**Robotic lawn mower: product brief**

**Who and why**
- Homeowners with lawns of up to 1,000 m² who want no wire buried round the garden.
- A chain of garden-machine dealers sells it and services it in its own workshops. Blades and battery must be changeable with ordinary hand tools, without opening the sealed electronics.
- 20,000 a year.

**What it must do**
- Cut all of a 1,000 m² lawn within ten hours, charging included.
- Cut at least 180 mm wide, at 20 to 60 mm above the ground, set by hand without tools.
- Climb 40 % slopes.
- Find its own way, see what lies ahead, and be reachable from a phone at home and away.

**Power**
- The dealers' 18 V, 4 Ah pack: 118 × 76 × 68 mm, 0.7 kg.
- One hour's run at a mean draw of 60 W.
- The existing dock: two sprung contacts that enter the nose 55 mm apart, 110 mm above the ground, and give 3 A.

**Size and mass**
- At most 720 mm long, 480 mm wide and 280 mm high, to pass garden gates and fit the dock's shelter.
- At most 13 kg, carried by one person.

**Surroundings**
- Outdoors all season: sun, rain, wet clippings.
- Hosed down after use: IPX6.

**Safety**
- EN 50636-2-107 for robotic mowers.
- It notices a collision and being lifted. Blades rest within 2 s of a stop or a lift.
- A stop control that is easy to hit from above.

**Maker**
- An assembly plant with its own machining, sheet-metal and welding shops, and regular suppliers for forgings, castings, extrusions, plastics, rubber, springs, sintered and printed parts, electronics and catalogue parts.

# The design

**What the lawn asks of speed and power**

With lanes 180 mm apart, 0.4 m/s covers 0.4 × 0.18 × 3,600 = 259 m² an hour. A lawn of 1,000 m² then takes 3.9 h of mowing. Each hour uses 60 Wh, or 3.3 Ah, which the dock returns in 1.1 h. Four runs and three charges come to about 7 h, before turning and the slower end of each charge.

The pack holds 18 V × 4 Ah = 72 Wh, so 60 W lasts 1.2 h.

I take 11.8 kg as the mass. A 40 % slope (21.8°) pulls back with 43 N. Rolling on grass, at an assumed tenth of the weight, adds 11 N.

**Two driven wheels and two casters**

Driving all four wheels would grip better. But a driven wheel with its drive weighs about 1.6 kg and a caster about 0.3 kg, so the swap would bring the mower to some 14.4 kg, over the limit. I drive the rear wheels, steer by their difference in speed, and let two casters follow in front. The cutter sits between, 167 mm ahead of the axle.

Each 216 mm wheel needs 54 / 2 × 0.108 = 2.9 N·m on the slope. A gearless motor in the wheel would have to be far larger and heavier: one the size of the cutter's, 56 mm across, gives 0.28 N·m. A 42 mm brushless gearmotor of 150:1 gives 3.6 N·m rated and 7 peak, at 36 rpm or 0.41 m/s. The two lie in line across the tub.

The wheel's middle stands 21 mm outside the outer of two 6001 bearings, whose centres are 17 mm apart. Half the mower's weight, 58 N, puts 58 × 38 / 17 = 130 N on that bearing and about 7 MPa of bending in the 12 mm shaft. A kerb that pushes as hard sideways at the rim adds 58 × 108 / 17 = 370 N and 37 MPa. The bearing's static limit is about 2.4 kN and the shaft yields near 200 MPa, so both loads could be four times as high. The outer bearing can slide 0.5 mm in its seat, so the wheel nut clamps hub, sleeves and inner rings without loading the balls.

**Light blades that swing**

A rigid steel bar of 200 × 40 × 2 mm weighs 123 g and holds about 16 J at 2,600 rpm. All of that can go into a stone or a foot. Instead, three blades of 35 × 18 × 0.6 mm swing on a 200 mm circle. Each weighs 2.5 g, carries 0.6 J and pulls on its pivot with 15 N. They are stamped from 420 stainless, hardened, and ground on both long edges. The motor drives the disc directly with 75 W, so there is no belt to clog.

**Height in one turn of a knob**

A screw of 4 mm pitch would need ten turns for 40 mm, and nobody could read the height from the knob. A ramp cam does it in 300°, with nine marks for heights 5 mm apart. Between marks the ramp rises at 27°, steeper than friction holds, so the carrier's weight would turn it back. Each height therefore has a level landing, and a leaf spring in a notch.

The carrier slides on two stainless rods. Two bushes on the left rod guide it. The right rod runs in an 8.5 mm bore and only stops it turning, so the rods' spacing can't jam it.

**One dry room**

Separate sealed boxes for the boards would need sealed plugs between them. I put all boards but the fill light's, which is varnished, in one PC-ABS tub under one ASA cover. The foam gasket is 4.2 mm high in a 3 mm groove, a 29 % squeeze, under fourteen screws.

Moving parts meet its walls in a few places:
- The wheel shafts have lip seals and the height spindle an O-ring.
- A rubber bellows follows the motor cup.
- The stop button's two stems end in blind guides, and their magnets work Hall switches through the plastic.
- The casters turn in towers outside the gasket.
- A lip seal in the cup's floor closes the cutter's shaft.

Without that last seal, only the motor's own bearings would stand between a hose and the boards. The disc's hub ends 4 mm below the motor, so the seal is a low one, 8 × 12 × 3 mm. If its lip presses with 0.1 N on each of its 25 mm, at a friction of 0.5, it takes 0.005 N·m, or 1.4 W of the motor's 75.

The pack's bay is shut off from this room, as an open holder would bare the boards to the weather at every change of pack. The holder stands on 1.5 mm foam in a 1 mm gap, and neutral silicone fills the gap round its terminal block. A membrane in its roof lets the bay breathe, so that cooling doesn't suck water past the hatch.

Tub and cover shrink differently. Their locating pins stand 264 mm apart, and I allow ±0.85 mm there. Round holes would take up only ±0.32 mm in all, so the cover would often jam. Crosswise slots take up ±1.32 mm and still hold it lengthwise to ±0.16 mm. The guide rods centre it.

**Feeling a wall, a hand and a lift**

If the whole top floated as a bumper, camera and antenna would move with it. Only the skirt moves, on four rubber posts of about 19 N/mm together. A bump at full speed brings ½ × 11.8 × 0.41² = 1 J, which they absorb in 10 mm of the 12 mm stroke. The skirt leads the hood by some 13 mm, so the hood isn't struck first.

When the mower is lifted, each caster drops 8 mm and its magnet leaves a sensor behind the tub wall. A lost magnet or a broken lead also reads as a stop. Ribs at the sides and a rake under the axle are there to keep feet from the disc.

**Finding the way**

A camera alone loses its place on a plain lawn. A satellite receiver alone doesn't see a hedgehog. The mower has both. The antenna lies under a 148 mm cap on the tower. The lens sits 190 mm above the ground and looks down by 22°, so its axis meets the lawn about 0.43 m ahead of the skirt. The vision processor's 3 W leave through a finned heat sink outside the dry room.

**How the pieces are made**

At 20,000 a year the shells are injection moulded. Thermoformed shells couldn't carry the screw bosses inside. Hood, skirt, cover, shoulders and fenders are ASA for the sun. The carrier, disc and caster forks are glass-filled nylon. Treads are moulded over their wheels. Drive housings are die-cast, and only their bores and seats are machined. The camera bracket and the charging contacts come from strip.

Motors, pack, camera module, antenna, bearings, shaft seals, O-rings and standard screws are bought.

**Leads**

The charging and sensor leads run in combs along the tub's walls. The cutter's cable has a loop for the 40 mm of travel. Four leads join cover and tub, long enough to lift the cover 150 mm before unplugging. At peak the motors take 8 + 2 × 2.9 = 13.8 A. The boards' 5 V supply can add 15 W, some 1 A from a low pack, which leaves the 15 A fuse no margin. The controller needs a limit for the sum, still to be set.

**Building and servicing it**

1. Fit the tub with bushes, charging socket, guide rods, cam, cutter carrier, boards, battery holder and wheel drives.
2. Lower the finished cover on its pins, with cam and knob at their top stop.
3. Add skirt, shoulders with fenders, casters and hood.
4. From below, fit guard, shield and disc; then the wheels and, last, the battery.

A blade comes off with a 3 mm hex key. The pack comes out below, behind a hatch with four screws.

**Check against the brief**

- Lawn in ten hours: time met by calculation, about 7 h; losses in turns and at the end of each charge to be tested. Missed: the strip along walls.
- Cut: met, 200 mm wide, 20 to 60 mm high.
- 40 % slope: torque met, 2.9 of 3.6 N·m; grip on wet grass to be tested.
- One hour at 60 W: met with a new pack, 1.2 h.
- Pack and dock: met. The pack has 0.4 mm of play on each side; the contacts span the dock's 55 mm (44 to 64) and its 110 mm (95 to 123), with a 5 A fuse for its 3 A.
- Size: met, 638 mm long, 432 mm wide with the skirt pushed aside, 246 mm high.
- Mass: not shown yet. The 11.8 kg is assumed and only 1.2 kg under the limit, so pieces, boards and leads have to be added up and the first mower weighed. The tail has a carrying grip.
- IPX6: to be tested, above all at the cutter's shaft, where one low lip seal meets the spray.
- Sun and wet clippings: the shells are ASA, and brushes clear the rear treads; a full season is to be tested, also for clogging round the disc.
- Blades at rest in 2 s: about 1 s is estimated with the windings shorted; to be tested.
- EN 50636-2-107: missed so far in the foot guard; the rest is to be tested. The rake's teeth leave gaps of about 24 mm, and at the lowest cut the blades run below it, so the foot probe is the test I worry about. The blade shield, which moves with the carrier, needs a barred rim down past the blades; its gaps have to be worked out, and as it may flatten grass, the cut is to be tested with it.
- Stop control: met, a 70 × 37 mm button that faces up, 241 mm above the ground.
- Collision and lift: each has its sensors; their thresholds are to be tested. Missed: a lift by the tail alone. The casters then stay down, and only the tilt sensor can notice it. That sensor must allow for 40 % slopes, so it trips late. The rear wheels need one that stops the blades when their load goes; its mounting has to be worked out. Missed too: a knock in reverse, as the skirt guards only front and sides. The rear needs a sprung bumper with a sensor, as wide as the wheels.
- Finding its way and seeing ahead: antenna and camera are in place; to be tested on lawns.
- Phone link: a mobile modem and Wi-Fi are planned on the receiver board; to be tested.
- Service: met for blades and battery. Hand tools are enough, and the closed holder keeps the dry room shut while the pack is changed. How warm the pack gets in its closed bay is to be tested.

Two weak spots remain. The blades end 114 mm inside the skirt's edge, so a strip along walls stays uncut. A disc further out would come nearer to feet, so I ask the buyer: may this strip be trimmed by hand? The vision board still needs its memory and core supplies laid out.

The shield's barred rim, the rear wheels' sensor, the rear bumper and these supplies aren't in the model below yet, and it can't be released without them.

design.py (build123d, millimetres) builds the pieces and their assembly, and ends with product, the parts list, where each made piece names the folder of its shop programs. Its other words: bodies: what moves as one, the first standing still; joins: how the copies of a body hold; joints: a tree, each at 0 in the pose drawn; stops: copies that meet at the end of a range; followers: pushed along until they touch; rolls: how it runs on the floor; springs: their two ends; cables: drawn only; order: each copy with the way it comes from, and how far; show: about six seconds of the product at work; along: threaded on before the wire is fixed; slings: cloth or cord fast to two bodies; bends: pressed aside as the other moves; limbs: a latch, tab or flap that bends as part of its piece; yearly: how many are made in a year; spec: the ratings, loads, sizes and flows of such a product; drives: what moves each axis; tools: tool points with their payload. Part 1 of 4:

FILE: design.py
"""The nose points to -y, the rear axle lies over y = 0, and +x is the mower's left."""
import math
from functools import cache

from build123d import *

WALL = 3.5
DRAFT = 1
SIDES = (1, -1)

# Outlines are lists of corners (x, y, radius); a half outline runs from the nose along the left side.
# Hood
HOOD_RIM_Z, HOOD_LIP_Z = 127, 135
HOOD_RIM = [(0, -462, 600), (104, -450, 30), (196, -372, 45), (191, -100, 8)]
HOOD_ROWS = [
    (153, [(0, -424, 600), (107, -414, 30), (183, -353, 38), (181, -100, 8)]),
    (170, [(0, -390, 600), (110, -381, 28), (167, -334, 30), (167, -100, 8)]),
    (186, [(0, -352, 600), (112, -345, 22), (147, -312, 22), (148, -100, 8)]),
    (198, [(0, -313, 600), (111, -308, 14), (128, -291, 14), (129, -100, 8)]),
    (206, [(0, -271, 600), (103, -268, 9), (112, -258, 9), (113, -100, 8)]),
]
HOOD_WINDOW = [(114, -284, 14), (143, -250, 6), (145, -150, 6), (169, -127, 6), (215, -164, 0), (215, -60, 0)]
HOOD_SLOT, HOOD_SLOT_SLANT = (181, -245, 24, 7), 50  # x, y, length, width
HOOD_BOSSES = [(84, -406, 155), (160, -275, 169), (160, -172, 169)]  # x, y, top of the hole

# Skirt
SKIRT_WALL = 4
SKIRT_LOW_Z, SKIRT_ARCH_Z, SKIRT_CREASE_Z, SKIRT_TOP_Z = 40, 50, 79, 113
SKIRT_CREASE, CREASE_RISE = [(0, -473, 700), (118, -463, 70), (213, -387, 50), (209, -60, 0)], 26  # it rises along the sides
SKIRT_TOP = [(0, -460, 700), (108, -448, 50), (192, -375, 40), (190, -60, 0)]
SKIRT_END = [(-112, 30), (-114, 64), (-140, 74), (-170, 116)]  # y, z
SKIRT_ARCH = (171, 162)  # half widths at its foot and top
NOSE_Z, NOSE_HALF = 85, (91, 128)
GROOVE_PITCH, SKID_WIDTH = 35, 6
SKIRT_POSTS = [(112, -388), (160, -215)]
POST_D, POST_LENGTH, POST_FOOT = 15, 20, 7  # the foot is the end that goes with the skirt
BUMP_TRAVEL, BUMP_SIDEWAYS = 12, 7  # the four posts give about 19 N/mm, and take the 1 J of a bump at full speed in 10 mm
BUMP_MAGNET, BUMP_MAGNET_SIZE, TONGUE_WIDTH = (66, -366, NOSE_Z - 3), (15, 5), 20

# Chassis tub
TUB_WALL = 4
RIM_Z, FRONT_FLOOR_Z, REAR_FLOOR_Z, FLOOR_STEP_Y = 140, 90, 55, -50
FLOOR_Z = FRONT_FLOOR_Z + TUB_WALL
TUB = [(82, -388, 20), (119, -343, 20), (119, 42, 10), (76, 60, 20), (76, 122, 20)]  # inside, at the rim
RIM_WIDTH, GROOVE = 8.5, (2.2, 4, 3)  # groove: land, width, depth
MAIN_SCREWS = [(62, -401), (132, -312), (132, -245), (132, -150), (132, -58), (105, 62), (56, 135)]
MAIN_SLOT = 7.8  # length of the cover's holes for the screws that lie far from its pins
LID_PIN, LID_PIN_D, LID_PIN_LENGTH = (132, -278), 5, 22
LID_SLOT = (6.7, 5.7, 12)  # for each pin: length and width at the mouth, depth
RAKE, RAKE_Z, RAKE_PIN = (26, 52, 78, 104), 34, (0, -26)  # x of its teeth; the pin in its middle is where the melt comes in
VENT = (45, -300)
CAMERA_GROMMET, LAMP_GROMMET, CHARGE_HOLE = (-8, -356, 14), (14, -356, 8), 8  # x, y, hole: each hole passes its lead's plug or terminal
CABLE_WAYS, COMBS = dict(plus=(-106, 121), minus=(-100, 125), sensor=(104, 124)), (-245, -180)  # x and z along the walls; y
LID_RIBS, VISION_WAY = (-265, -215, -165, -115), (96, RIM_Z - 5)  # y; x and z of the lead that they hold
CHARGE_LEAD, CAMERA_LEAD, LIGHT_LEADS = (0, 2.4), (0, 2.5), [(-0.8, 1.1), (0.8, 1.1)]  # x in the grommet, d

# Upper cover
LID_Z = RIM_Z + WALL
BAND_LOW_Z, BAND_TOP_Z, NOSE_LOW_Z, REAR_LIP_Z = SKIRT_TOP_Z + 2, 126, NOSE_Z + 2, 134  # the skirt slides under the lower edge
TAIL_Y, GRIP_Z = 166, 116  # the tail is the carrying grip, with room for four fingers behind the tub
COVER = [(0, -455, 600), (101, -443, 24), (188, -369, 38), (184, -145, 5), (154, -132, 6), (154, 54, 14), (90, 80, 10), (90, TAIL_Y, 26)]
COVER_SLOPES = [30, 30, 13, 0.6, 0.6, 0.6, 0.6, 0.6]  # how far each side leans in from the band to the lid
DECK_Z = 204
SPINE = [(58, -282, 4), (58, -30, 4)]
CONSOLE, CONSOLE_Z, CONSOLE_WALL_Y = [(43, -199, 10), (43, -64, 10)], 227, -150
TOWER = [(86, -80, 4), (86, 34, 30), (80, 56, 30), (80, 126, 4)]
CAP_Y, CAP_R, CAP_Z, CAP_HEIGHT = 41, 74, 215, 24
TOWER_R, TOWER_EAVE_Z = 100, 200
CAP_SCREW_R, ANTENNA_SCREW_R = 59, 26
RAIN, RAIN_Z, RAIN_PITCH = (65, -23, 26, 13), 214, 12  # x, y, length, width
RAIN_RIM, RAIN_RIDGE, RAIN_FLOOR, RAIN_POCKET = 4, 2.8, 2, (9.5, 9, 2.5)  # heights in the tray; a pocket's length, width and radius
PANEL, KEY_Y, KEY_PITCH, LAMP_Y, LAMP_PITCH = 3, -100, 19, -124, 12

# Shoulders and fenders
SHOULDER = [(54, -283, 2), (113.5, -283, 13), (142, -249.5, 6), (144, -140, 10), (153, -122, 10), (153, 46, 10), (54, 46, 2)]
SHOULDER_Z = 218
SHOULDER_ACROSS = [(40, 120, 0), (170, 120, 0), (170, 162, 0), (94, SHOULDER_Z, 25), (40, SHOULDER_Z, 0)]  # x, z
SHOULDER_ALONG = [(-300, 120, 0), (100, 120, 0), (100, 135, 0), (-161, SHOULDER_Z + 0.5, 30), (-258, SHOULDER_Z + 0.5, 3), (-300, 194, 0)]  # y, z
SHOULDER_SEAT_Z = LID_Z + 22
SHOULDER_SCREWS = [(132.5, -200, SHOULDER_SEAT_Z, 184.5), (141, -112, SHOULDER_SEAT_Z, 179), (144, 24, LID_Z, 155)]  # x, y, seat, top of the hole
FENDER_R = 138
FENDER = [(205, -4, 3), (100, -4, 0), (100, -112, 0), (150, -112, 0), (152, -100, 3), (188, -101, 4), (205, -85, 6)][::-1]
FENDER_FLANK = [(164, -4, 246), (129, -78, 222), (108, -86, 194)]  # three points on the arm's inner face
FENDER_FACET = [(129, -78, 222), (151, -98, 205), (120, -93, 186)]  # and on its front face
FENDER_SCREWS = [(141, -75, 204, 220), (144.5, -58, 204, 229.5), (125, -70, 194, 207)]  # x, y, seat, top of the hole
BRUSH_Y, BRUSH_Z, BRUSH_LENGTH, BRUSH_SCREWS = -46, 222, 24, (172, 196)  # its bristles reach 3 mm in between the lugs

# Camera pod
POD_CREST, POD_BROW = (-400, 230.5), (-456, 212)  # y, z: the two ends of its roof
POD = [(-414.5, LID_Z, 0), (-342, LID_Z, 0), (-343, 188, 4), (*POD_CREST, 0), (*POD_BROW, 0), (-454.5, 208, 0), (-440, 194, 30)]  # y, z
POD_SECTION = [(48.6, -105, 0), (42.2, -9, 4.5), (31, 0, 4.5)]  # across the roof: foot of the flank, and the two edges of the bevel
POD_HOLE, POD_EDGE, HOOD_WAY = [(46.8, -421, 1), (46.8, -341, 3)], 4, 36  # the hood comes on over the brow, so many degrees off upright
POD_SCREW = (54, -372)
FACE_TILT, FACE_AT, FACE_WALL, FACE_PLAY, FACE_FOOT_V = 22, (0, -415.5, 154), 2.5, 0.5, -9.5
SILL = (41, 4.2)  # half width, reach
LENS_V, LAMP_V, LAMP_SIZE, FACE_SCREW_X, FACE_WELL = 39, 11, (56, 18), 34, 10
BRACKET_DEPTH, BRACKET_SCREW = 17, (16, -374)
LAMP_ROOM, LAMP_WALL, LAMP_GASKET = (52.6, 22), 2, (2, 1.4)  # the gasket free and squeezed

# Charging socket
SOCKET_HALF, SOCKET_FLOOR_Z, SOCKET_TOP_Z = 44, 90, 124
FUNNEL = [(41, -450), (20, -427), (19, -412)]
SOCKET_SCREW = (49, -412)
NOSE_SCREW_Z, SOCKET_BACK = 103, 3.6

# Rear wheels and their drives
WHEEL_R, WHEEL_X, WHEEL_WIDTH = 108, 160, 51
TREAD_R, TREAD_SIDE_R, WHEEL_RIM_R, LUGS, SPOKES = 101.5, 88, 98.5, 20, 5
FLANGE_R, FLANGE_WIDTH = 101, 2.5  # the wheel's dark edge, inside the tread
LUG_TIP, LUG_FLANK, LUG_END = 6, 28, 12  # width, and the slopes of its flanks and ends
EDGE_LUG, MIDDLE_LUG = 15, 24  # lengths at the root
WEB_Z, HUB_Z = 36, 19  # from the wheel's inner face
SPOKE = ((18, 14), (78.5, 8))  # ends of one bar of a twin spoke: along, across
SHAFT_D, SHAFT_HEX, HUB_HEX, HUB_NOSE = 12, 10, 16, (14, 4)
HUB_BORE = SHAFT_HEX + 0.05
CAP_LEG = dict(radius=13.6, thick=2, width=4, barb=0.6)
PAD_X, MOTOR_D, MOTOR_LENGTH = 129, 42, 105
DRIVE_FLANGE, DRIVE_SCREWS = (50, 72, 4), (17, 28)
HOUSING_X = PAD_X + DRIVE_FLANGE[2]
SHAFT_X, SHAFT_HEAD, SLEEVE_LENGTH, BEARING_WIDTH = 136, 9, 9, 8
BEARING_X = (SHAFT_X + SHAFT_HEAD, SHAFT_X + SHAFT_HEAD + BEARING_WIDTH + SLEEVE_LENGTH)

# Casters
CASTER, TRAIL, CASTER_R, CASTER_WIDTH = (140, -355), 22, 35, 40
STEM_D, STEM_FOOT_Z, CROWN_Z, CASTER_TOWER_Z, LIFT_DROP = 10, 74, 87, 105, 8
LIFT_MAGNET, LIFT_MAGNET_Z, CASTER_SEAT_D, BUSH_LENGTH = (20, 35, 5), 97, 21.92, 10
BUSH_PLAY, SHANK_CONE = 0.2, 0.3  # caster stems and guide rods step down: their bushes close when pressed in, and casters and carrier must sink by their own weight

# Cutter and height setting
CUT_D, CUT_HEIGHT, CUT_TRAVEL, CUTTER_Y = 200, 40, 40, -167
BLADES, BLADE, BLADE_PIVOT_R = 3, (35, 18, 0.6), 74
DISC_R, DISC_LOW_Z, DISC_SEAT_Z, DISC_SCREW_R = 88, CUT_HEIGHT + 1.5, 52, 10.5
HUB_D, HUB_LENGTH, SHIELD_R, SHIELD_WALL = 30, 14, 108, 2
CUP_Z, CUP_FLOOR, CUP_TOP_Z, CUP_R, MOTOR_SCREW_R = 68, 4, 155, 33, 23
COLLAR_R, COLLAR_Z, CUTTER_SEAL = 38, 103, (52, 1.5)
LIP_SEAL_D, LIP_SEAL_Z = 12, CUP_Z - 1  # round the cutter's shaft; the motor's boss stops it
ROD, ROD_D, ROD_Z, ROD_LENGTH, ROD_FOOT = (41, -207), 8, 95.5, 100, 9
GUIDE_Z, OVERTRAVEL = (CUP_TOP_Z - 30, CUP_TOP_Z + 12), 0.8  # the carrier runs on the left rod in two bushes
STEADY_BORE = 8.5  # the right rod only keeps it from turning; the play takes up the rods' pitch
GUARD, GUARD_SCREWS, GUARD_RIBS = [(193, -288, 20), (193, -130, 12), (152, -112, 12), (152, -56, 8)], [(110, -262), (110, -72)], (120, 148, 170, 189)
KNOB_Y, KNOB_D, KNOB_SWING, HEIGHT_STEPS = -236, 58, 300, 9
CAM_Z, CAM_R, RAMP_R, LANDING, FINGER_Z, STOP_LUG_R = 112, 22, (16, 19), 6, 145, 14.6
SPINDLE_D, SPINDLE_Z, SPINDLE_FLAT, SPINDLE_CLIP_Z = 8, (116, 214), (2.5, 14.5), 185  # flat: from the axis, length
DETENT_Y, DETENT_Z, DETENT_SCREWS = KNOB_Y - 20.5, 104, (-42, -52)  # the cam's stop lug passes inside the leaf, however that sits on its screws
DETENT = dict(width=7, thick=0.8, radius=3.2, root=-57, notch=1.2, slope=45, tail=6)

# Stop button
STOP, STOP_R, STOP_TOP_Z, STOP_TRAVEL = (0, -172, 70, 37), 11, 241, 6
STOP_STEMS, STOP_STEM_D, STOP_STEM_Z, STOP_MAGNET_SIZE = [(s * 20, STOP[1]) for s in SIDES], 10.6, 186, (8, 6)
CHIMNEY_Z = (STOP_STEM_Z - STOP_TRAVEL - 0.5, DECK_Z + 10)  # floor and mouth of the stems' guides
WELL_WALL, DRAIN = 2.7, (8, 3)  # a window in each side of the button's well drains it: width, height
PANEL_SCREW, PANEL_SEAT_Z, PANEL_SEAT = (18, -142), CONSOLE_Z - 6, 2.5
STOP_SPRING = (0.9, 14, STOP_TOP_Z - WALL - CHIMNEY_Z[1])  # wire, outside, fitted length

# Battery and boards
BATTERY, BATTERY_Y, BATTERY_Z, BATTERY_PAD = (118, 76, 68), 64, 60, (94, 52, 10)
HATCH_SCREWS, HATCH_Z, HOLDER_SCREWS, HOLDER_Z = [(46, 13), (46, 114)], REAR_FLOOR_Z - 6.5, [(12, 14), (12, 113.5)], 70
HATCH_SEAL = (3.6, 3.7)  # width and free height
HOLDER_SEAL, HOLDER_VENT = (2.9, 1.5), (30, 31.5)  # the same for the holder's seal; the vent opens on the pack's keyway
HATCH_RIBS, HATCH_RIB = (50, 56), (36, 3.5, 2.3)  # x; half length, reach into the bay, thickness
BATTERY_TOP, BATTERY_KEY = BATTERY_Z + BATTERY[2], (30, 3, 3)  # key: x, width, depth in the pack
TERMINAL_SCREW, TERMINAL_Z, TERMINAL_BLADES = (18, 48), BATTERY_TOP + 8.5, (-9, -3, 3, 9)
BOARD = 1.6
DRIVER_BOARD = dict(at=(0, -87, 103), size=(210, 62), rear=18, holes=[(x, y) for x in (-100, -30, 30, 100) for y in (-26, 26)],
                    plugs=dict(left=(66, 23), right=(-66, 23), cutter=(0, 23), battery=(30, 40), thermistor=(41, 24), charge=(-96, 40),
                               sensor=(84, -25), vision=(66, -25), display=(48, -25), stop=(-16, -25), receiver=(16, -25)))
SENSOR_BOARD = dict(at=(0, -355, 103), size=(234, 46), chamfer=(29.5, 36), holes=[(-88, 12), (0, -10), (88, 12)], plugs=dict(driver=(70, 12)))
LIFT_SENSOR, BUMP_SENSOR = (113, -342.5), (BUMP_MAGNET[0] - 4, BUMP_MAGNET[1] - 5)
VISION_BOARD = dict(at=(0, -314, 137), size=(104, 50), holes=[(x, y) for x in (-42, 42) for y in (-10, 10)], plugs=dict(driver=(30, 16), camera=(-22, -6), light=(22, -6)))
RECEIVER_BOARD = dict(at=(0, CAP_Y, 198), size=(92, 72), rear=12, face_down=True, holes=[(x, y) for x in (-41, 41) for y in (-31, 31)],
                      plugs=dict(driver=(0, -29), rain=(28, -29), antenna=(0, 0), aerial=(-38, 4)))
DISPLAY_BOARD = dict(at=(0, -108, 213), size=(72, 72), holes=[(x, y) for x in (-30, 30) for y in (-30, 30)], plugs=dict(driver=(14, 28)))
STOP_BOARD = dict(at=(0, STOP[1], STOP_STEM_Z + 4.8), size=(25, 38), holes=[(7, 14), (-7, -14)], plugs=dict(driver=(-5, 13)))
STOP_SENSOR_X = 10.1  # 9.9 from each stem
LIGHT_BOARD = dict(size=(78, 28), holes=[(-FACE_SCREW_X, 0), (FACE_SCREW_X, 0)], plugs=dict(vision=(14, 4)))
SINK, SINK_WINDOW, SINK_SCREWS, SINK_Z = (150, 50), (96, 34), (66, 14), LID_Z + 2.6
CHIP, PAD_THICK, PAD_GAP, SINK_GASKET, SINK_FOOT_HOLE = (17, 2), 1.5, 1.15, 4, 9
GASKET_WINDOW = (114, 42)  # a narrow band, which bows the lid and the sink little
SINK_RIB = (90, -342, 10.5)  # under the lid, along the gasket's front band: half length, y, depth
WIFI_SCREWS, WIFI_Z, WIFI_MODULE = [(-62, 30), (-62, 52)], 202, (18, 24)

# Tapping screws: pilot hole, clearance hole, boss
ST29, ST35, ST48 = (2.3, 3.3, 6.4), (2.8, 3.9, 7.4), (3.8, 5.8, 9.8)
M3_INSERT_D, M4_INSERT_D = 4, 5  # their holes are drawn as the knurl leaves them


def lean(length, degrees=DRAFT):
    return abs(length) * math.tan(math.radians(degrees))


def both(half):
    """The whole outline of a symmetric half."""
    return half + [(-x, y, r) for x, y, r in reversed(half) if x]


def pairs(points):
    return [(s * p[0], *p[1:]) for p in points for s in SIDES]


def ring_of(radius, count, start=0, centre=(0, 0)):
    turns = [math.radians(start + 360 * k / count) for k in range(count)]
    return [(centre[0] + radius * math.cos(a), centre[1] + radius * math.sin(a)) for a in turns]


def oblong(x, y, length, width, r):
    return [(x + i * length / 2, y + j * width / 2, r) for i, j in ((-1, -1), (1, -1), (1, 1), (-1, 1))]


def inset(corners, by, same_radii=False):
    """An anticlockwise outline moved inward, by one distance or by one for each side."""
    n = len(corners)
    by = by if isinstance(by, list) else [by] * n
    ways = [Vector(corners[(k + 1) % n][0] - p[0], corners[(k + 1) % n][1] - p[1]).normalized() for k, p in enumerate(corners)]
    moved = []
    for k, (x, y, r) in enumerate(corners):
        a, b = ways[k - 1], ways[k]
        turn = a.cross(b).Z
        shift = (b * by[k - 1] - a * by[k]) / turn
        if r and not same_radii:
            r = max(r - math.copysign(1, turn) * (by[k - 1] + by[k]) / 2, 0.5)
        moved.append((x + shift.X, y + shift.Y, r))
    return moved


def outline(corners, z=0):
    """A closed wire of lines and corner arcs."""
    points, bends = [Vector(x, y, z) for x, y, _ in corners], []
    for k, p in enumerate(points):
        a, b, r = (points[k - 1] - p).normalized(), (points[(k + 1) % len(points)] - p).normalized(), corners[k][2]
        half = math.radians(a.get_angle(b)) / 2
        bends.append((p + a * (r / math.tan(half)), p + (a + b).normalized() * (r / math.sin(half) - r), p + b * (r / math.tan(half))) if r else (p,))
    edges = []
    for k, bend in enumerate(bends):
        if len(bend) == 3:
            edges.append(Edge.make_three_point_arc(*bend))
        edges.append(Edge.make_line(bend[-1], bends[(k + 1) % len(bends)][0]))
    return Wire(edges)


def tiers(*rows, ruled=True):
    """A loft through level outlines (z, corners)."""
    return Solid.make_loft([outline(corners, z) for z, corners in rows], ruled)


def prism(corners, z0, z1, draft=0):
    """The outline holds at z0 and leans in toward z1."""
    if draft:
        return tiers((z0, corners), (z1, inset(corners, math.copysign(lean(z1 - z0, abs(draft)), draft))))
    return Solid.extrude(Face(outline(corners, z0)), (0, 0, z1 - z0))


def across(corners, x0, x1):
    """A side profile (y, z) drawn out along x."""
    return Solid.extrude(Face(Plane.YZ * outline([(*p, 0)[:3] for p in corners], x0)), (x1 - x0, 0, 0))


def along(corners, y0, y1):
    """A front profile (x, z) drawn out along y."""
    return Solid.extrude(Face(Plane.XZ * outline([(*p, 0)[:3] for p in corners], -y0)), (0, y1 - y0, 0))


def block(x0, x1, y0, y1, z0, z1):
    return Solid.make_box(x1 - x0, y1 - y0, z1 - z0, Plane((x0, y0, z0)))


def rod(x, y, z0, z1, d):
    return Solid.make_cylinder(d / 2, abs(z1 - z0), Plane((x, y, min(z0, z1))))


def post(x, y, root, tip, d, draft=DRAFT):
    """A drafted boss or core pin, d across at its tip."""
    return Solid.make_cone(d / 2 + lean(tip - root, draft), d / 2, abs(tip - root), Plane((x, y, root), z_dir=(0, 0, tip - root)))


def pilot(x, y, mouth, floor, d):
    """A cored hole for a tapping screw, d across 5 mm in."""
    return post(x, y, mouth, floor, d - 2 * lean(abs(floor - mouth) - 5, 0.55), 0.55)


def waisted(x, y, z0, z1, d, land=3):
    """A bore from two drafted core pins, d across on the land where they meet."""
    deep = (z1 - z0 - land) / 2
    mouth = d / 2 + lean(deep, 0.55)
    return turned([(0, z0), (mouth, z0), (d / 2, z0 + deep), (d / 2, z1 - deep), (mouth, z1), (0, z1)], x, y)


def crush_seat(x, y, mouth, floor, d, ribs=6, land=0.8):
    """A drafted seat that is moulded to size: its straight crush ribs, d across, grip what is pressed in. They have a lead-in."""
    lands = [Rot(0, 0, 360 / ribs * (k + 0.5)) * rib((d / 4, 0), (d, 0), floor, mouth, land) for k in range(ribs)]
    lead_in = post(0, 0, mouth, mouth + math.copysign(0.6, floor - mouth), d - 0.1, 30)
    return Pos(x, y) * post(0, 0, mouth, floor, d + 0.6, 0.55).cut(*lands).fuse(rod(0, 0, mouth, floor, d), lead_in)


def bush_seats(x, y, z0, z1, shaft):
    """A seat for a plain bearing with a 1 mm wall at each end of a tower, and room for the shaft between them."""
    deep = BUSH_LENGTH + 0.5
    return [crush_seat(x, y, z0, z0 + deep, shaft + 2), waisted(x, y, z0 + deep, z1 - deep, shaft + 0.9), crush_seat(x, y, z1, z1 - deep, shaft + 2)]


def rib(a, b, root, tip, thick, draft=0.6):
    """A drafted rib from a to b, thick at its tip."""
    way = Vector(b[0] - a[0], b[1] - a[1])
    side = Vector(-way.Y, way.X).normalized() * (thick / 2)
    corners = [(p[0] + s * side.X, p[1] + s * side.Y, 0) for p, s in ((a, -1), (b, -1), (b, 1), (a, 1))]
    return prism(corners, tip, root, -draft)


def turned(profile, x=0, y=0):
    """A profile (r, z) or (r, z, corner radius) revolved about an upright axis."""
    face = Face(Plane.XZ * outline([(*p, 0)[:3] for p in profile]))
    return Solid.revolve(face, 360, Axis.Z).moved(Location((x, y, 0)))


def tube(bore, d, z0, z1):
    return turned([(bore / 2, z0), (d / 2, z0), (d / 2, z1), (bore / 2, z1)])


def hexagon(flats, z0, z1, draft=0):
    return prism([(x, y, 0) for x, y in ring_of(flats / math.sqrt(3), 6)], z0, z1, draft)


def drill_shape(d, depth):
    """A blind hole from z = 0 up, with the drill's point."""
    return turned([(0, 0), (d / 2, 0), (d / 2, depth), (0, depth + 0.3 * d)])


def frame(corners, width, z0, z1):
    return prism(corners, z0, z1).cut(prism(inset(corners, width), z0 - 1, z1 + 1))


def meet(a, b):
    return Part(a.intersect(b).solids())


def behind(points, by=0):
    """All that lies under the plane through three points, lowered by a wall."""
    a, b, c = map(Vector, points)
    normal = (b - a).cross(c - a).normalized()
    normal *= math.copysign(1, normal.Z)
    return Plane(a - normal * by, z_dir=normal) * block(-400, 400, -400, 400, -400, 0)


def board_holes(board):
    return [(board["at"][0] + x, board["at"][1] + y) for x, y in board["holes"]]


SUB = Mode.SUBTRACT
CUTTER, KNOB = Pos(0, CUTTER_Y), Pos(0, KNOB_Y)
FACE = Pos(FACE_AT) * Rot(90 + FACE_TILT, 0, 0)  # on the pod's face: x across, y up it, z out of it


# ---------------------------------------------------------------- outer shells
@cache
def hood_body(depth=0.0):
    """The hood as a solid; depth 1 is the room under its wall."""
    rim = both(HOOD_RIM)
    lip = (HOOD_LIP_Z - 2.1 * depth, inset(rim, 0.8 + 3.2 * depth))
    roof = tiers(lip, *[(z - 3.1 * depth, inset(both(half), 1.8 * depth)) for z, half in HOOD_ROWS], ruled=False)
    return roof.fuse(tiers((HOOD_RIM_Z - 2 * depth, inset(rim, 3.2 * depth)), lip))


def make_hood():
    with BuildPart() as hood:
        add(hood_body())
        add(hood_body(1), mode=SUB)
        add(prism(both(HOOD_WINDOW), 100, 220), mode=SUB)
        add(prism(both(POD_HOLE), 100, 220), mode=SUB)
        add(Pos(*HOOD_SLOT[:2]) * Rot(0, 0, HOOD_SLOT_SLANT) * prism(oblong(0, 0, *HOOD_SLOT[2:], 3), 138, 220), mode=SUB)
        for x, y, top in pairs(HOOD_BOSSES):
            add(meet(post(x, y, 200, LID_Z, ST35[2], 0.6), hood_body(0.5)))
            add(pilot(x, y, LID_Z, top, ST35[0]), mode=SUB)
    return hood.part


@cache
def skirt_body(wall=0.0):
    crease, top = both(SKIRT_CREASE), both(SKIRT_TOP)
    level = outline(inset(crease, wall), SKIRT_CREASE_Z - 0.3 * wall)
    ends = lambda edge: [p + Vector(0, 0, CREASE_RISE * (p.Y > SKIRT_END[0][0])) for p in (edge @ 0, edge @ 1)]
    rising = Wire([Edge.make_line(*ends(e)) if e.geom_type == GeomType.LINE else e for e in level.edges()])
    return Solid.make_loft([outline(inset(crease, wall - 1.2), SKIRT_LOW_Z - wall), rising, outline(inset(top, 0.6 * wall), SKIRT_TOP_Z - wall)], True)


def skirt_arch():
    """What is left out of the lower edge between the casters; nine teeth stand in it, and the outer two are shorter."""
    foot, top = SKIRT_ARCH
    teeth = [p for k in range(4, -5, -1) for p in [(k * GROOVE_PITCH + dx, SKIRT_ARCH_Z - dz * (5 if abs(k) < 4 else 3)) for dx, dz in ((3, 0), (1.5, 1), (-1.5, 1), (-3, 0))]]
    return along([(-foot - 9, 30), (foot + 9, 30), (top, SKIRT_ARCH_Z), *teeth, (-top, SKIRT_ARCH_Z)], -520, -380)


def nose_dip(wall=0.0):
    """The dip round the nose; with a wall, down to the underside of its ledge."""
    low, high = NOSE_HALF
    profile = [(-low, NOSE_Z, 12), (low, NOSE_Z, 12), (high + 6, SKIRT_TOP_Z + 4, 0), (-high - 6, SKIRT_TOP_Z + 4, 0)]
    return along(inset(profile, -wall), -520, -408)


def skirt_dips():
    """The dip round the nose and the cut-away in front of the wheels."""
    return [nose_dip(), across([*SKIRT_END, (0, SKIRT_END[-1][1]), (0, SKIRT_END[0][1])][::-1], -260, 260)]


BUMP_STOP_Y = TUB[0][1] - TUB_WALL + lean(RIM_Z - FRONT_FLOOR_Z - 9) - BUMP_TRAVEL


def make_skirt():
    front, rear = SKIRT_POSTS
    opening = [(0, -448, 600), (100, -437, 26), (131, -414, 0), (126, -407, 0), (front[0] - 9, front[1] - 7, 6), (front[0] - 4, front[1] + 9, 6), (158, -381, 6),
               (176, -360, 10), (175, rear[1] - 20, 6), (rear[0] - 10, rear[1] - 10, 8), (rear[0] - 10, rear[1] + 10, 8), (174, rear[1] + 20, 6), (173, -40, 0)]
    with BuildPart() as skirt:
        add(skirt_body())
        add(skirt_body(SKIRT_WALL).cut(nose_dip(SKIRT_WALL)), mode=SUB)
        add([skirt_arch(), *skirt_dips(), prism(both(opening), NOSE_Z - 6, 130, -0.6)], mode=SUB)
        # a groove over each tooth, and a pair in front of each caster
        edge = outline(inset(both(SKIRT_CREASE), -0.6))
        for x in [k * GROOVE_PITCH for k in range(-3, 4)] + [s * 4 * GROOVE_PITCH + t * SKID_WIDTH / 2 for s in SIDES for t in SIDES]:
            y = min(v.Y for v in edge.intersect(Edge.make_line((x, -500), (x, -300))))
            add(Solid.make_cone(0.8, 1.2, SKIRT_CREASE_Z - SKIRT_ARCH_Z + 3, Plane((x, y - 0.7, SKIRT_ARCH_Z), z_dir=(0, 0.03, 1))), mode=SUB)
        # two ribbed tongues carry the bump magnets under the tub's floor, and a buffer on each ends the stroke on its front wall
        (d, thick), under, r = BUMP_MAGNET_SIZE, NOSE_Z - SKIRT_WALL, TONGUE_WIDTH / 2 + 0.6
        for x, y, z in pairs([BUMP_MAGNET]):
            add([rib((x, -450), (x, y), NOSE_Z, under, TONGUE_WIDTH - 1), turned([(0, z - 2.5), (r - 0.1, z - 2.5), (r, NOSE_Z), (r - 0.05, z + thick), (0, z + thick)], x, y)])
            add([rib((x + s * 6, -465), (x + s * 6, y), under + 1, under - 7, 2.2) for s in SIDES])
            add(rib((x - 8, BUMP_STOP_Y - 1.5), (x + 8, BUMP_STOP_Y - 1.5), NOSE_Z - 1, FRONT_FLOOR_Z + 9, 3, 0.6))
            gusset = [(BUMP_STOP_Y - 26, NOSE_Z - 1), (BUMP_STOP_Y - 1, NOSE_Z - 1), (BUMP_STOP_Y - 1, FRONT_FLOOR_Z + 8)]
            add(meet(across(gusset, x - 4, x + 4), rib((x, -450), (x, y), NOSE_Z - 1, FRONT_FLOOR_Z + 9, 2.2)))
            add(post(x, y, z + thick, z, d + 0.1, 0.55), mode=SUB)
        add([rod(x, y, 100, 120, 4.5) for x, y in pairs(SKIRT_POSTS)], mode=SUB)
    return skirt.part


@cache
def tower_body(wall=0.0):
    """The spine, and the antenna tower with the rain sensor's pedestal. A negative wall gives their clearance."""
    foot = RIM_Z - 2 - wall
    section = [(0, foot), (TOWER_R + 2 - wall, foot), (TOWER_R - wall, TOWER_EAVE_Z - 0.55 * wall), (CAP_R + 2 - 0.3 * wall, CAP_Z - wall), (0, CAP_Z - wall)]
    tower = meet(turned(section, 0, CAP_Y), prism(inset(both(TOWER), wall), foot - 1, CAP_Z + 5, 2))
    spine = prism(inset(both(SPINE), wall), DECK_Z - wall, foot, -DRAFT)
    pedestal = prism(inset(oblong(*RAIN, 4), wall), RAIN_Z - wall, foot, -DRAFT)
    return tower.fuse(spine, pedestal)


@cache
def apron_body(wall=0.0):
    band = both(COVER)
    slopes = COVER_SLOPES + COVER_SLOPES[-2::-1]
    top = inset(inset(band, slopes, True), [wall if s < 1 else 0.35 * wall for s in slopes])
    return tiers((NOSE_LOW_Z - wall, inset(band, wall - 1.2)), (BAND_TOP_Z - 0.55 * wall, inset(band, wall)), (LID_Z - wall, top))


def cover_parting():
    """All that lies under the cover's lower edge: band, nose, rear lip and grip."""
    low, high = (half + 3 - BUMP_SIDEWAYS for half in NOSE_HALF)
    half = [(260, BAND_LOW_Z), (high, BAND_LOW_Z), (low, NOSE_LOW_Z), (SOCKET_HALF + 1, NOSE_LOW_Z), (SOCKET_HALF + 0.2, SOCKET_TOP_Z + 0.4)]
    front = along([(-260, 20), (260, 20), *half, *[(-x, z) for x, z in reversed(half)]], -520, -400)
    return front.fuse(across([(-400, 20), (220, 20), (220, GRIP_Z), (TAIL_Y - 36, GRIP_Z), (TAIL_Y - 66, REAR_LIP_Z), (-105, REAR_LIP_Z), (-124, BAND_LOW_Z), (-400, BAND_LOW_Z)], -260, 260))


def hanging(points, ceiling, tip, screw):
    """Bosses under a ceiling, and their pilot holes."""
    return [post(x, y, ceiling + 1, tip, screw[2]) for x, y in points], [pilot(x, y, tip, ceiling, screw[0]) for x, y in points]


def drain(side):
    (width, high), x = DRAIN, CONSOLE[0][0]
    return Pos(0, STOP[1], DECK_Z + high / 2) * Rot(0, 90 * side, 0) * prism(oblong(0, 0, high, width, 0), x - WELL_WALL - 1, x + 1)


def make_upper_cover():
    console = both(CONSOLE)
    half, rear = CONSOLE[0][0], CONSOLE[1][1]
    with BuildPart() as cover:
        add(apron_body())
        add(meet(tower_body(), block(-200, 200, -400, 200, RIM_Z + 1, 260)))
        add(prism(console, CONSOLE_Z, DECK_Z - 1, -DRAFT))
        add([apron_body(WALL), tower_body(WALL), cover_parting()], mode=SUB)
        # the console: a well for the stop button, and the keypad's room
        add(prism(inset(both([CONSOLE[0], (half, CONSOLE_WALL_Y + 3, 5)]), WELL_WALL), CONSOLE_Z, DECK_Z, DRAFT), mode=SUB)
        add(prism(inset(both([(half, CONSOLE_WALL_Y, 5), (half, rear, 10)]), WALL), CONSOLE_Z - WALL, DECK_Z - 2 * WALL, -DRAFT), mode=SUB)
        add([drain(s) for s in SIDES], mode=SUB)
        for x, y in pairs([PANEL_SCREW]):  # sunk seats for the panel's bosses
            add(post(x, y, CONSOLE_Z - 1, PANEL_SEAT_Z - PANEL_SEAT, ST29[2] + 4.4))
            add([post(x, y, CONSOLE_Z, PANEL_SEAT_Z, ST29[2] + 0.4), rod(x, y, PANEL_SEAT_Z - PANEL_SEAT, PANEL_SEAT_Z, ST29[1])], mode=SUB)
        floor, mouth = CHIMNEY_Z
        for x, y in STOP_STEMS:  # blind guides for the button's stems; their mouths stand above the well's water, under the button
            add([post(x, y, DECK_Z - 1, mouth, STOP_STEM_D + 4.8, 0.6), post(x, y, DECK_Z - 1, floor - 1.8, STOP_STEM_D + 3.4, 0.55)])
            add([post(x, y, mouth, floor, STOP_STEM_D + 0.25, 0.55), post(x, y, mouth, mouth - 0.5, STOP_STEM_D + 0.8, 35)], mode=SUB)
        add(key_openings(CONSOLE_Z - 5, CONSOLE_Z + 1, 0.45), mode=SUB)
        # the knob's well, its scale and the spindle's bearing
        add([post(0, KNOB_Y, DECK_Z - 1, DECK_Z - 8, KNOB_D + 7), post(0, KNOB_Y, DECK_Z - 7, SPINDLE_CLIP_Z + 1.3, 15)])
        add([post(0, KNOB_Y, DECK_Z + 1, DECK_Z - 5, KNOB_D + 1), rod(0, KNOB_Y, 180, DECK_Z, 8.2), rod(0, KNOB_Y, DECK_Z - 7.7, DECK_Z, 11.3)], mode=SUB)
        with Locations((0, KNOB_Y, DECK_Z)):
            with PolarLocations(KNOB_D / 2 + 4, HEIGHT_STEPS, -90 - KNOB_SWING / 2, KNOB_SWING, endpoint=True):
                Box(3.5, 1, 0.8, mode=SUB)
        for x, y in pairs([ROD]):
            add(post(x, y, DECK_Z - 2, GUIDE_Z[1] + CUT_TRAVEL / 2 + OVERTRAVEL, 14))
            add([post(x, y, 185, DECK_Z - WALL, ROD_D + 0.1, 0.55), post(x, y, 186, 189, ROD_D, 40)], mode=SUB)
        # seat of the antenna cap
        add(turned([(66, CAP_Z - 1), (69.1, CAP_Z - 1), (68.9, CAP_Z + 7), (66.4, CAP_Z + 7)], 0, CAP_Y))
        holes = [(x, y, ST29[1]) for x, y in ring_of(CAP_SCREW_R, 3, 90, (0, CAP_Y))] + [(x, y, 3.4) for x, y in ring_of(ANTENNA_SCREW_R, 3, 90, (0, CAP_Y))]
        add([rod(x, y, CAP_Z - 5, CAP_Z + 1, d) for x, y, d in holes + [(0, CAP_Y, 8)]], mode=SUB)
        add([rod(RAIN[0] + s * RAIN_PITCH / 2, RAIN[1], RAIN_Z - 5, RAIN_Z + 1, 3.3) for s in SIDES], mode=SUB)
        # bosses for the boards and the skirt's posts
        for bosses, pilots in (hanging(board_holes(DISPLAY_BOARD), CONSOLE_Z - WALL, DISPLAY_BOARD["at"][2] + BOARD, ST29),
                               hanging(board_holes(RECEIVER_BOARD), CAP_Z - WALL, RECEIVER_BOARD["at"][2] + BOARD, ST29),
                               hanging(WIFI_SCREWS, CAP_Z - WALL, WIFI_Z, ST29),
                               hanging(board_holes(STOP_BOARD), DECK_Z - WALL, STOP_BOARD["at"][2] + BOARD, ST29)):
            add(bosses)
            add(pilots, mode=SUB)
        add([post(x, y, RIM_Z + 1, SKIRT_TOP_Z + POST_LENGTH, 10) for x, y in pairs(SKIRT_POSTS)])
        add([rod(x, y, SKIRT_TOP_Z + POST_LENGTH, RIM_Z + 0.5, M4_INSERT_D) for x, y in pairs(SKIRT_POSTS)], mode=SUB)
        # blind bosses for the pod, its bracket and the heat sink
        blind = pairs([POD_SCREW, BRACKET_SCREW]) + sink_screws()
        add([post(x, y, RIM_Z + 1, LID_Z - 14, ST35[2]) for x, y in blind])
        add([pilot(x, y, LID_Z, LID_Z - 12, ST35[0]) for x, y in blind], mode=SUB)
        # a rib backs the sink's gasket in front, as the spine does behind
        reach, y, depth = SINK_RIB
        add(rib((-reach, y), (reach, y), RIM_Z + 1, RIM_Z - depth, 1.8))
        # ribs across the lid, notched to hold the vision board's lead
        for s in SIDES:
            add([rib((s * 57.5, y), (s * 112, y), RIM_Z + 1, RIM_Z - 8, 1.8) for y in LID_RIBS])
        add(rib((VISION_WAY[0], LID_RIBS[0] - 3), (VISION_WAY[0], LID_RIBS[-1] + 3), RIM_Z - 9, VISION_WAY[1] + 1.6, 3.1), mode=SUB)
        # two pins find the tub before the spindle and the guide rods do
        tip = RIM_Z - LID_PIN_LENGTH
        add([pin for x, y in pairs([LID_PIN]) for pin in (post(x, y, RIM_Z + 1, tip + 4, LID_PIN_D, 0.6), post(x, y, tip + 4, tip, LID_PIN_D - 2 * lean(4, 15), 15))])
        # hollow seats for the shoulders
        for x, y, seat, _ in pairs(SHOULDER_SCREWS[:2]):
            add(post(x, y, LID_Z - 1, seat, 11.8, 0.6))
            add([post(x, y, RIM_Z, seat - WALL, 7.4, 0.6), rod(x, y, seat - WALL, seat, ST35[1])], mode=SUB)
        holes = [(x, y, ST48[1]) for x, y in pairs(MAIN_SCREWS) if y < CUTTER_Y] + [(x, y, ST35[1]) for x, y, *_ in pairs(HOOD_BOSSES + SHOULDER_SCREWS[2:])]
        holes += [(x, y, 23) for x, y in pairs([CASTER])] + [CAMERA_GROMMET, LAMP_GROMMET]
        add([rod(x, y, RIM_Z - 4, LID_Z + 1, d) for x, y, d in holes], mode=SUB)
        # the screws behind the cutter stand in lengthwise slots, which their heads cover
        with BuildSketch(Plane.XY.offset(RIM_Z)):
            with Locations([(x, y) for x, y in pairs(MAIN_SCREWS) if y > CUTTER_Y]):
                SlotOverall(MAIN_SLOT, ST48[1], rotation=90)
        extrude(amount=WALL, mode=SUB)
        add(prism(oblong(0, VISION_BOARD["at"][1], *SINK_WINDOW, 4), RIM_Z - 1, LID_Z + 1), mode=SUB)
    return cover.part


def sink_screws():
    return pairs([(SINK_SCREWS[0], VISION_BOARD["at"][1] + s * SINK_SCREWS[1]) for s in SIDES])


def key_openings(z0, z1, play, draft=0):
    """Three keys and four lamp windows."""
    keys = [prism(oblong(k * KEY_PITCH, KEY_Y, 14 + 2 * play, 12 + 2 * play, 3), z0, z1, draft) for k in (-1, 0, 1)]
    r = 2.5 + play
    return keys + [turned([(0, z0), (r, z0), (r - lean(z1 - z0, draft), z1), (0, z1)], (k - 1.5) * LAMP_PITCH, LAMP_Y) for k in range(4)]


@cache
def shoulder_body(wall=0.0):
    sides = prism(inset(SHOULDER, wall), LID_Z - abs(wall), SHOULDER_Z + 5, 0.7)
    return meet(meet(sides, along(inset(SHOULDER_ACROSS, wall), -310, 110)), across(inset(SHOULDER_ALONG, wall), 30, 180))


@cache
def make_left_shoulder():
    with BuildPart() as shoulder:
        add(shoulder_body())
        # hollow seats for the fender
        add([post(x, y, 165, seat, 13).cut(shoulder_body(WALL / 2)) for x, y, seat, _ in FENDER_SCREWS])
        add([shoulder_body(WALL), tower_body(-0.6)], mode=SUB)
        for x, y, seat, _ in FENDER_SCREWS:
            add([post(x, y, 165, seat - WALL, 7.4), rod(x, y, seat - WALL, seat, ST35[1])], mode=SUB)
        for x, y, seat, top in SHOULDER_SCREWS:
            add(meet(post(x, y, 215, seat, ST35[2], 0.6), shoulder_body(WALL / 2)))
            add(pilot(x, y, seat, top, ST35[0]), mode=SUB)
    return shoulder.part


def make_right_shoulder():
    with BuildPart() as shoulder:
        add(mirror(make_left_shoulder(), Plane.YZ, mode=Mode.PRIVATE))
    return shoulder.part


@cache
def fender_body(wall=0.0):
    arch = Solid.make_cylinder(FENDER_R - wall, 170, Plane((90, 0, WHEEL_R), x_dir=(0, 0, -1), z_dir=(1, 0, 0)))
    return meet(meet(arch, behind(FENDER_FLANK, wall)), behind(FENDER_FACET, wall))


def fender_parting():
    """All that lies under the arm's lower edges."""
    return [across([(-140, 60), (30, 60), (30, 238), (-6, 238), (-50, 172), (-140, 172)], 60, 280), shoulder_body(-0.5)]


@cache
def make_left_fender():
    with BuildPart() as fender:
        add(fender_body())
        add(fender_body(3.5), mode=SUB)
        add(prism(FENDER, 160, 260), mode=Mode.INTERSECT)
        add(fender_parting(), mode=SUB)
        # bosses for its own screws and the brush's
        for x, y, seat, top in FENDER_SCREWS:
            add(meet(post(x, y, 250, seat, ST35[2], 0.6), fender_body(1.75)))
            add(pilot(x, y, seat, top, ST35[0]), mode=SUB)
        for x in BRUSH_SCREWS:
            add(meet(post(x, BRUSH_Y, 250, BRUSH_Z, ST29[2]), fender_body(1.75)))
            add(pilot(x, BRUSH_Y, BRUSH_Z, BRUSH_Z + 11, ST29[0]), mode=SUB)
    return fender.part


def make_right_fender():
    with BuildPart() as fender:
        add(mirror(make_left_fender(), Plane.YZ, mode=Mode.PRIVATE))
    return fender.part


ROOF = Plane((0, *POD_BROW), x_dir=(1, 0, 0), z_dir=Vector(0, *POD_BROW) - Vector(0, *POD_CREST))  # x across the pod, y out of its roof, z forward along it


def pod_barrel(wall=0.0):
    """Roof, bevels and flanks."""
    return ROOF * prism(inset(both(POD_SECTION), wall), -140, 20)


@cache
def pod_body(wall=0.0):
    """The pod as a solid, whose cheeks sweep forward into the brow; with a wall, its room, open below and in front."""
    side = inset(POD, [-wall, wall, wall, -5, -wall, -wall, -wall])
    body = meet(across(side, -60, 60), pod_barrel(wall)).solid()
    back = body.faces().filter_by(lambda f: f.normal_at().Y > 0.4)
    edges = [e for f in back for e in f.edges() if e.center().Z > LID_Z + 1 and sum(e in other.edges() for other in back) == 1]
    return body.fillet(POD_EDGE - wall, edges)


def make_camera_pod():
    with BuildPart() as pod:
        add(pod_body())
        # feet under the hood
        add([prism(oblong(x - math.copysign(2, x), y, 16, 14, 3), LID_Z, LID_Z + WALL, 2) for x, y in pairs([POD_SCREW])])
        add(pod_body(WALL), mode=SUB)
        add([rod(x, y, LID_Z, LID_Z + 5, ST35[1]) for x, y in pairs([POD_SCREW])], mode=SUB)
    return pod.part


LAMP_GASKET_OUTSIDE, LAMP_GASKET_INSIDE = ([side + more for side in LAMP_ROOM] for more in (2 * LAMP_WALL + 1, -1))

def make_pod_face():
    """z = 0 is its outside. It stands back in the pod, under the brow."""
    seat, sill = -BRACKET_DEPTH + BOARD, LAMP_V - LAMP_SIZE[1] / 2 - 1.6
    roof = ROOF.to_local_coords(Vector(FACE_AT)).Y / -ROOF.y_dir.dot(FACE.y_axis.direction)
    plate = [(x, roof + drop, r) for x, drop, r in inset(both(POD_SECTION), WALL + FACE_PLAY)]
    with BuildPart() as face:
        add(meet(prism(plate, -FACE_WALL, 0), block(-60, 60, FACE_FOOT_V, 80, -5, 5)))
        # a sill carries the hood's slope on to the lamp
        add(rib((-SILL[0], sill), (SILL[0], sill), -1, SILL[1], 1.8))
        # a wall round the lamp presses its gasket on the light board, and shuts the LEDs and their socket in
        room, edge = oblong(0, LAMP_V, *LAMP_ROOM, 2), seat + LAMP_GASKET[1]
        add(prism(inset(room, -LAMP_WALL), edge, -1, -0.6))
        add([rib((s * (LAMP_ROOM[0] / 2 + 1), LAMP_V), (s * FACE_SCREW_X, LAMP_V), -1, edge + 1, 4) for s in SIDES])
        add(prism(room, edge, -FACE_WALL, 0.6), mode=SUB)
        # the dish round the lens, and the lamp's window with a ledge for its glass
        add(turned([(0, -1), (17.5, -1), (11.5, -6), (0, -6)], 0, LENS_V))
        add(turned([(0, 1), (17, 1), (17, 0), (10, -3.5), (0, -3.5)], 0, LENS_V), mode=SUB)
        add(rod(0, LENS_V, -7, 0, 16.4), mode=SUB)
        add(prism(oblong(0, LAMP_V, LAMP_SIZE[0] + 0.2, LAMP_SIZE[1] + 0.2, 1), -1.2, 1), mode=SUB)
        add(prism(oblong(0, LAMP_V, LAMP_SIZE[0] - 4, LAMP_SIZE[1] - 4, 1), -4, 1), mode=SUB)
        # a deep well on each side of the lamp, with the screw out of sight at its floor
        for x in (s * FACE_SCREW_X for s in SIDES):
            add([post(x, LAMP_V, -1, -FACE_WELL - 2, 9.4), post(x, LAMP_V, -FACE_WELL - 1, seat, 6.6)])
            add([post(x, LAMP_V, 1, -FACE_WELL, 6), post(x, LAMP_V, seat, 1 - FACE_WELL, 3.2, 0.6)], mode=SUB)
    return face.part


def make_lamp_gasket():
    """Self-adhesive foam"""
    with BuildPart() as gasket:
        with BuildSketch():
            RectangleRounded(*LAMP_GASKET_OUTSIDE, 4)
            RectangleRounded(*LAMP_GASKET_INSIDE, 2, mode=SUB)
        extrude(amount=LAMP_GASKET[0])
    return gasket.part


def make_lamp_lens():
    with BuildPart() as lens:
        with BuildSketch():
            RectangleRounded(*LAMP_SIZE, 1)
        extrude(amount=2.5, taper=2)
    return lens.part


def make_antenna_cap():
    top, dome = CAP_HEIGHT - 3, CAP_HEIGHT
    with BuildPart() as cap:
        with BuildSketch(Plane.XZ):
            with BuildLine():
                Polyline((0, dome - WALL), (0, dome))
                TangentArc((0, dome), (CAP_R - 3, top), tangent=(1, 0))
                RadiusArc((CAP_R - 3, top), (CAP_R - 0.6, top - 2.6), 2.8)
                Polyline((CAP_R - 0.6, top - 2.6), (CAP_R, 0), (CAP_R - 2.8, 0), (CAP_R - 3.4, 0.5), (CAP_R - 3.43, 2.5), (CAP_R - 4.7, 2.5), (CAP_R - 4.9, top - WALL))
                TangentArc((0, dome - WALL), (CAP_R - 4.9, top - WALL), tangent=(1, 0))
            make_face()
        revolve(axis=Axis.Z)
        bosses, pilots = hanging(ring_of(CAP_SCREW_R, 3, 90), top - 2.7, 0, ST29)
        add(bosses)
        add(pilots, mode=SUB)
    return cap.part


def make_panel():
    """It keeps the stop button in: two screws just behind the button hold it down, and its adhesive seals the keypad."""
    with BuildPart() as panel:
        add(tiers((0, both(CONSOLE)), (1.5, inset(both(CONSOLE), 0.03)), (PANEL, inset(both(CONSOLE), 1.5))))
        add([prism(inset(oblong(*STOP, STOP_R), -0.4), -1, 4), *key_openings(-1, 4, 0.45)], mode=SUB)
        bosses, pilots = hanging(pairs([PANEL_SCREW]), PANEL - 1.4, PANEL_SEAT_Z - CONSOLE_Z, ST29)
        add(bosses)
        add(pilots, mode=SUB)
    return panel.part


def make_key_mat():
    """Translucent, and bonded to the cover round its rim. z = 0 is the cover's inner face."""
    under = DISPLAY_BOARD["at"][2] + BOARD - CONSOLE_Z + WALL
    edge = oblong(0, (KEY_Y + LAMP_Y) / 2 + 1.5, 64, 44, 4)
    with BuildPart() as mat:
        add(prism(edge, 0, under, 0.6))
        add(prism(inset(edge, 2.5), under, -1.2, 0.6), mode=SUB)
        add(key_openings(0, WALL + PANEL + 0.8, 0, 0.6))
        # each key is hollow round the plunger that rests over its switch
        add([prism(oblong(k * KEY_PITCH, KEY_Y, 10.4, 8.4, 2), -1.2, 4.5, DRAFT) for k in (-1, 0, 1)], mode=SUB)
        add([post(k * KEY_PITCH, KEY_Y, 5, under + 5.3, 4) for k in (-1, 0, 1)])
    return mat.part


def make_stop_button():
    """z = 0 is the top of its flange, under the panel."""
    edge, top, foot = oblong(0, 0, *STOP[2:], STOP_R), STOP_TOP_Z - CONSOLE_Z, DECK_Z + STOP_TRAVEL - CONSOLE_Z
    with BuildPart() as button:
        add(tiers((foot, inset(edge, 0.4)), (-2.5, edge), (top - 4, inset(edge, 0.3))))
        add(tiers((top - 4, inset(edge, 0.3)), (top - 1.3, inset(edge, 1.5)), (top, inset(edge, 4.5)), ruled=False))
        add(prism(inset(edge, -2.6), -2.5, 0))
        add(tiers((foot, inset(edge, 2.2)), (top - 4.5, inset(edge, 2.9)), (top - WALL, inset(edge, 4.5))), mode=SUB)
        # two stems keep it level to 1 degree; each has a spring round it and a magnet in its tip
        tip, (d, length) = STOP_STEM_Z - CONSOLE_Z, STOP_MAGNET_SIZE
        for x, _ in STOP_STEMS:
            add(post(x, 0, top - 2, tip, STOP_STEM_D, 0.55))
            add([post(x, 0, tip, top - WALL, 6.4, 0.55), post(x, 0, tip, tip + length, d + 0.05, 0.55)], mode=SUB)
    return button.part


KNOB_FOOT, KNOB_BORE = -4.5, (SPINDLE_D - 0.25, SPINDLE_Z[1] - DECK_Z)  # the bore's floor: size and height


def d_hole(mouth, floor, d, draft=0.55):
    """A blind hole for the spindle, with its flat and a lead-in."""
    flat, way = SPINDLE_FLAT[0] + 0.05, math.copysign(1, floor - mouth)
    side = [(-d, floor), (flat, floor), (flat + lean(floor - mouth, draft), mouth + way), (flat + 1, mouth), (-d, mouth)]
    return meet(post(0, 0, mouth, floor, d, draft).fuse(post(0, 0, mouth, mouth + way, d - 0.1, 35)), across(side, -d, d))


def make_height_knob():
    """z = 0 is the deck. Its bore grips the spindle's knurl, and the flat sets the pointer."""
    grip, top = oblong(0, 0, 13, 52, 4), 15
    with BuildPart() as knob:
        add(turned([(0, KNOB_FOOT), (KNOB_D / 2, KNOB_FOOT), (KNOB_D / 2 - 0.2, 0.5, 0.8), (0, 0.5)]))
        add(tiers((0, grip), (top - 2, inset(grip, 0.4)), (top, inset(grip, 2))))
        add(turned([(7, -5), (KNOB_D / 2 - 2.3, -5), (KNOB_D / 2 - 2.5, -2), (7.2, -2)]), mode=SUB)
        add([prism(oblong(0, s * 15, 7.6, 16, 2), -2.5, top - 2.6, 1.5) for s in SIDES], mode=SUB)
        add(d_hole(KNOB_FOOT, KNOB_BORE[1], KNOB_BORE[0]), mode=SUB)
        with Locations((0, -19, top)):  # the pointer
            Box(1, 8, 0.8, mode=SUB)
    return knob.part


def make_rain_sensor():
    """A tray with a ridge between its two electrodes. The ridge lies below the rim, so rain joins them before it spills."""
    length, width, radius = RAIN_POCKET
    with BuildPart() as tray:
        add(prism(oblong(0, 0, *RAIN[2:], 4), 0, RAIN_RIM, 2))
        add(prism(oblong(0, 0, RAIN_PITCH + length, width, radius), RAIN_RIM, RAIN_RIDGE, 3), mode=SUB)
        add([prism(oblong(s * RAIN_PITCH / 2, 0, *RAIN_POCKET), RAIN_RIM, RAIN_FLOOR, 3) for s in SIDES], mode=SUB)
        add([rod(s * RAIN_PITCH / 2, 0, 0, 3, 3.15) for s in SIDES], mode=SUB)
    return tray.part


def socket_pocket():
    (x0, y0), (x1, y1), (x2, y2) = FUNNEL
    return prism(both([(x0, y0 - 70, 0), (x0, y0, 0), (x1, y1, 0), (x2, y2, 3)]), SOCKET_FLOOR_Z + WALL, SOCKET_TOP_Z, -0.6)


def contact_place(side):
    """On the funnel's wall, level with its top: x along the wall, y into it."""
    (x0, y0), (x1, y1), _ = FUNNEL
    into = Vector(side * (y1 - y0), x0 - x1).normalized()
    at = Vector(side * (x1 + 0.36 * (x0 - x1)), y1 + 0.36 * (y0 - y1), SOCKET_TOP_Z)
    return Location(Plane(at, x_dir=(into.Y, -into.X), z_dir=(0, 0, 1)))


def nose_place(y, x=0, z=NOSE_SCREW_Z):
    """z points forward."""
    return Pos(x, y, z) * Rot(90, 0, 0)


def nose_screw_hole():
    return nose_place(FUNNEL[2][1]) * rod(0, 0, -SOCKET_BACK - 1, 1, ST35[1])


def make_charge_socket():
    (x0, y0), (x1, y1), (x2, y2) = FUNNEL
    nose = [(0, COVER[0][1] + 2.2, 100), (SOCKET_HALF - 0.3, y0, 0)]
    body = both([*nose, (SOCKET_HALF - 0.3, y0 + 3.5, 0), (x1 + 3.9, y1 + 1.8, 0), (x2 + SOCKET_BACK, y2 + SOCKET_BACK, 5)])
    with BuildPart() as socket:
        add(prism(body, SOCKET_TOP_Z, SOCKET_FLOOR_Z, 0.6))
        add(prism(both([(0, nose[0][1] + 0.4, 100), (SOCKET_HALF - 0.8, y0 + 0.4, 0), (SOCKET_HALF - 0.8, y0 + 3, 0), (0, nose[0][1] + 3.2, 100)]), SOCKET_FLOOR_Z + 1, NOSE_LOW_Z, 0.6))
        # shelf for its screws and the contacts'
        add(prism(both([(x0 - 1, y0 + 4, 0), (SOCKET_SCREW[0] + 6, y1 - 4, 4), (SOCKET_SCREW[0] + 6, SOCKET_SCREW[1] + 6, 4)]), SOCKET_TOP_Z, SOCKET_TOP_Z - WALL, DRAFT))
        add(socket_pocket(), mode=SUB)
        for s in SIDES:
            x, y, _ = (contact_place(s) * Pos(0, 11, 0)).position
            add(post(x, y, SOCKET_TOP_Z - 1, SOCKET_TOP_Z - 10, 8))
            add([post(x, y, SOCKET_TOP_Z, SOCKET_TOP_Z - 7.5, M3_INSERT_D - 0.1, 0.55), rod(s * SOCKET_SCREW[0], SOCKET_SCREW[1], 110, 130, ST35[1])], mode=SUB)
        add(rod(0, y2 - 9, SOCKET_FLOOR_Z - 1, SOCKET_FLOOR_Z + 4, 6), mode=SUB)  # drain
        add(nose_screw_hole(), mode=SUB)
    return socket.part


CONTACT = dict(width=15, thick=0.8, radius=1, tab=17, leg=29, hole=11, gap=0.1)


def make_charging_contact():
    c = CONTACT
    t, r, g = c["thick"], c["radius"], -c["gap"]
    with BuildPart() as contact:
        add(across([(g - t, -c["leg"]), (g, -c["leg"]), (g, 0, r), (c["tab"], 0), (c["tab"], t), (g - t, t, r + t)], -c["width"] / 2, c["width"] / 2))
        add(rod(0, c["hole"], -1, 2, 3.2), mode=SUB)
    return contact.part
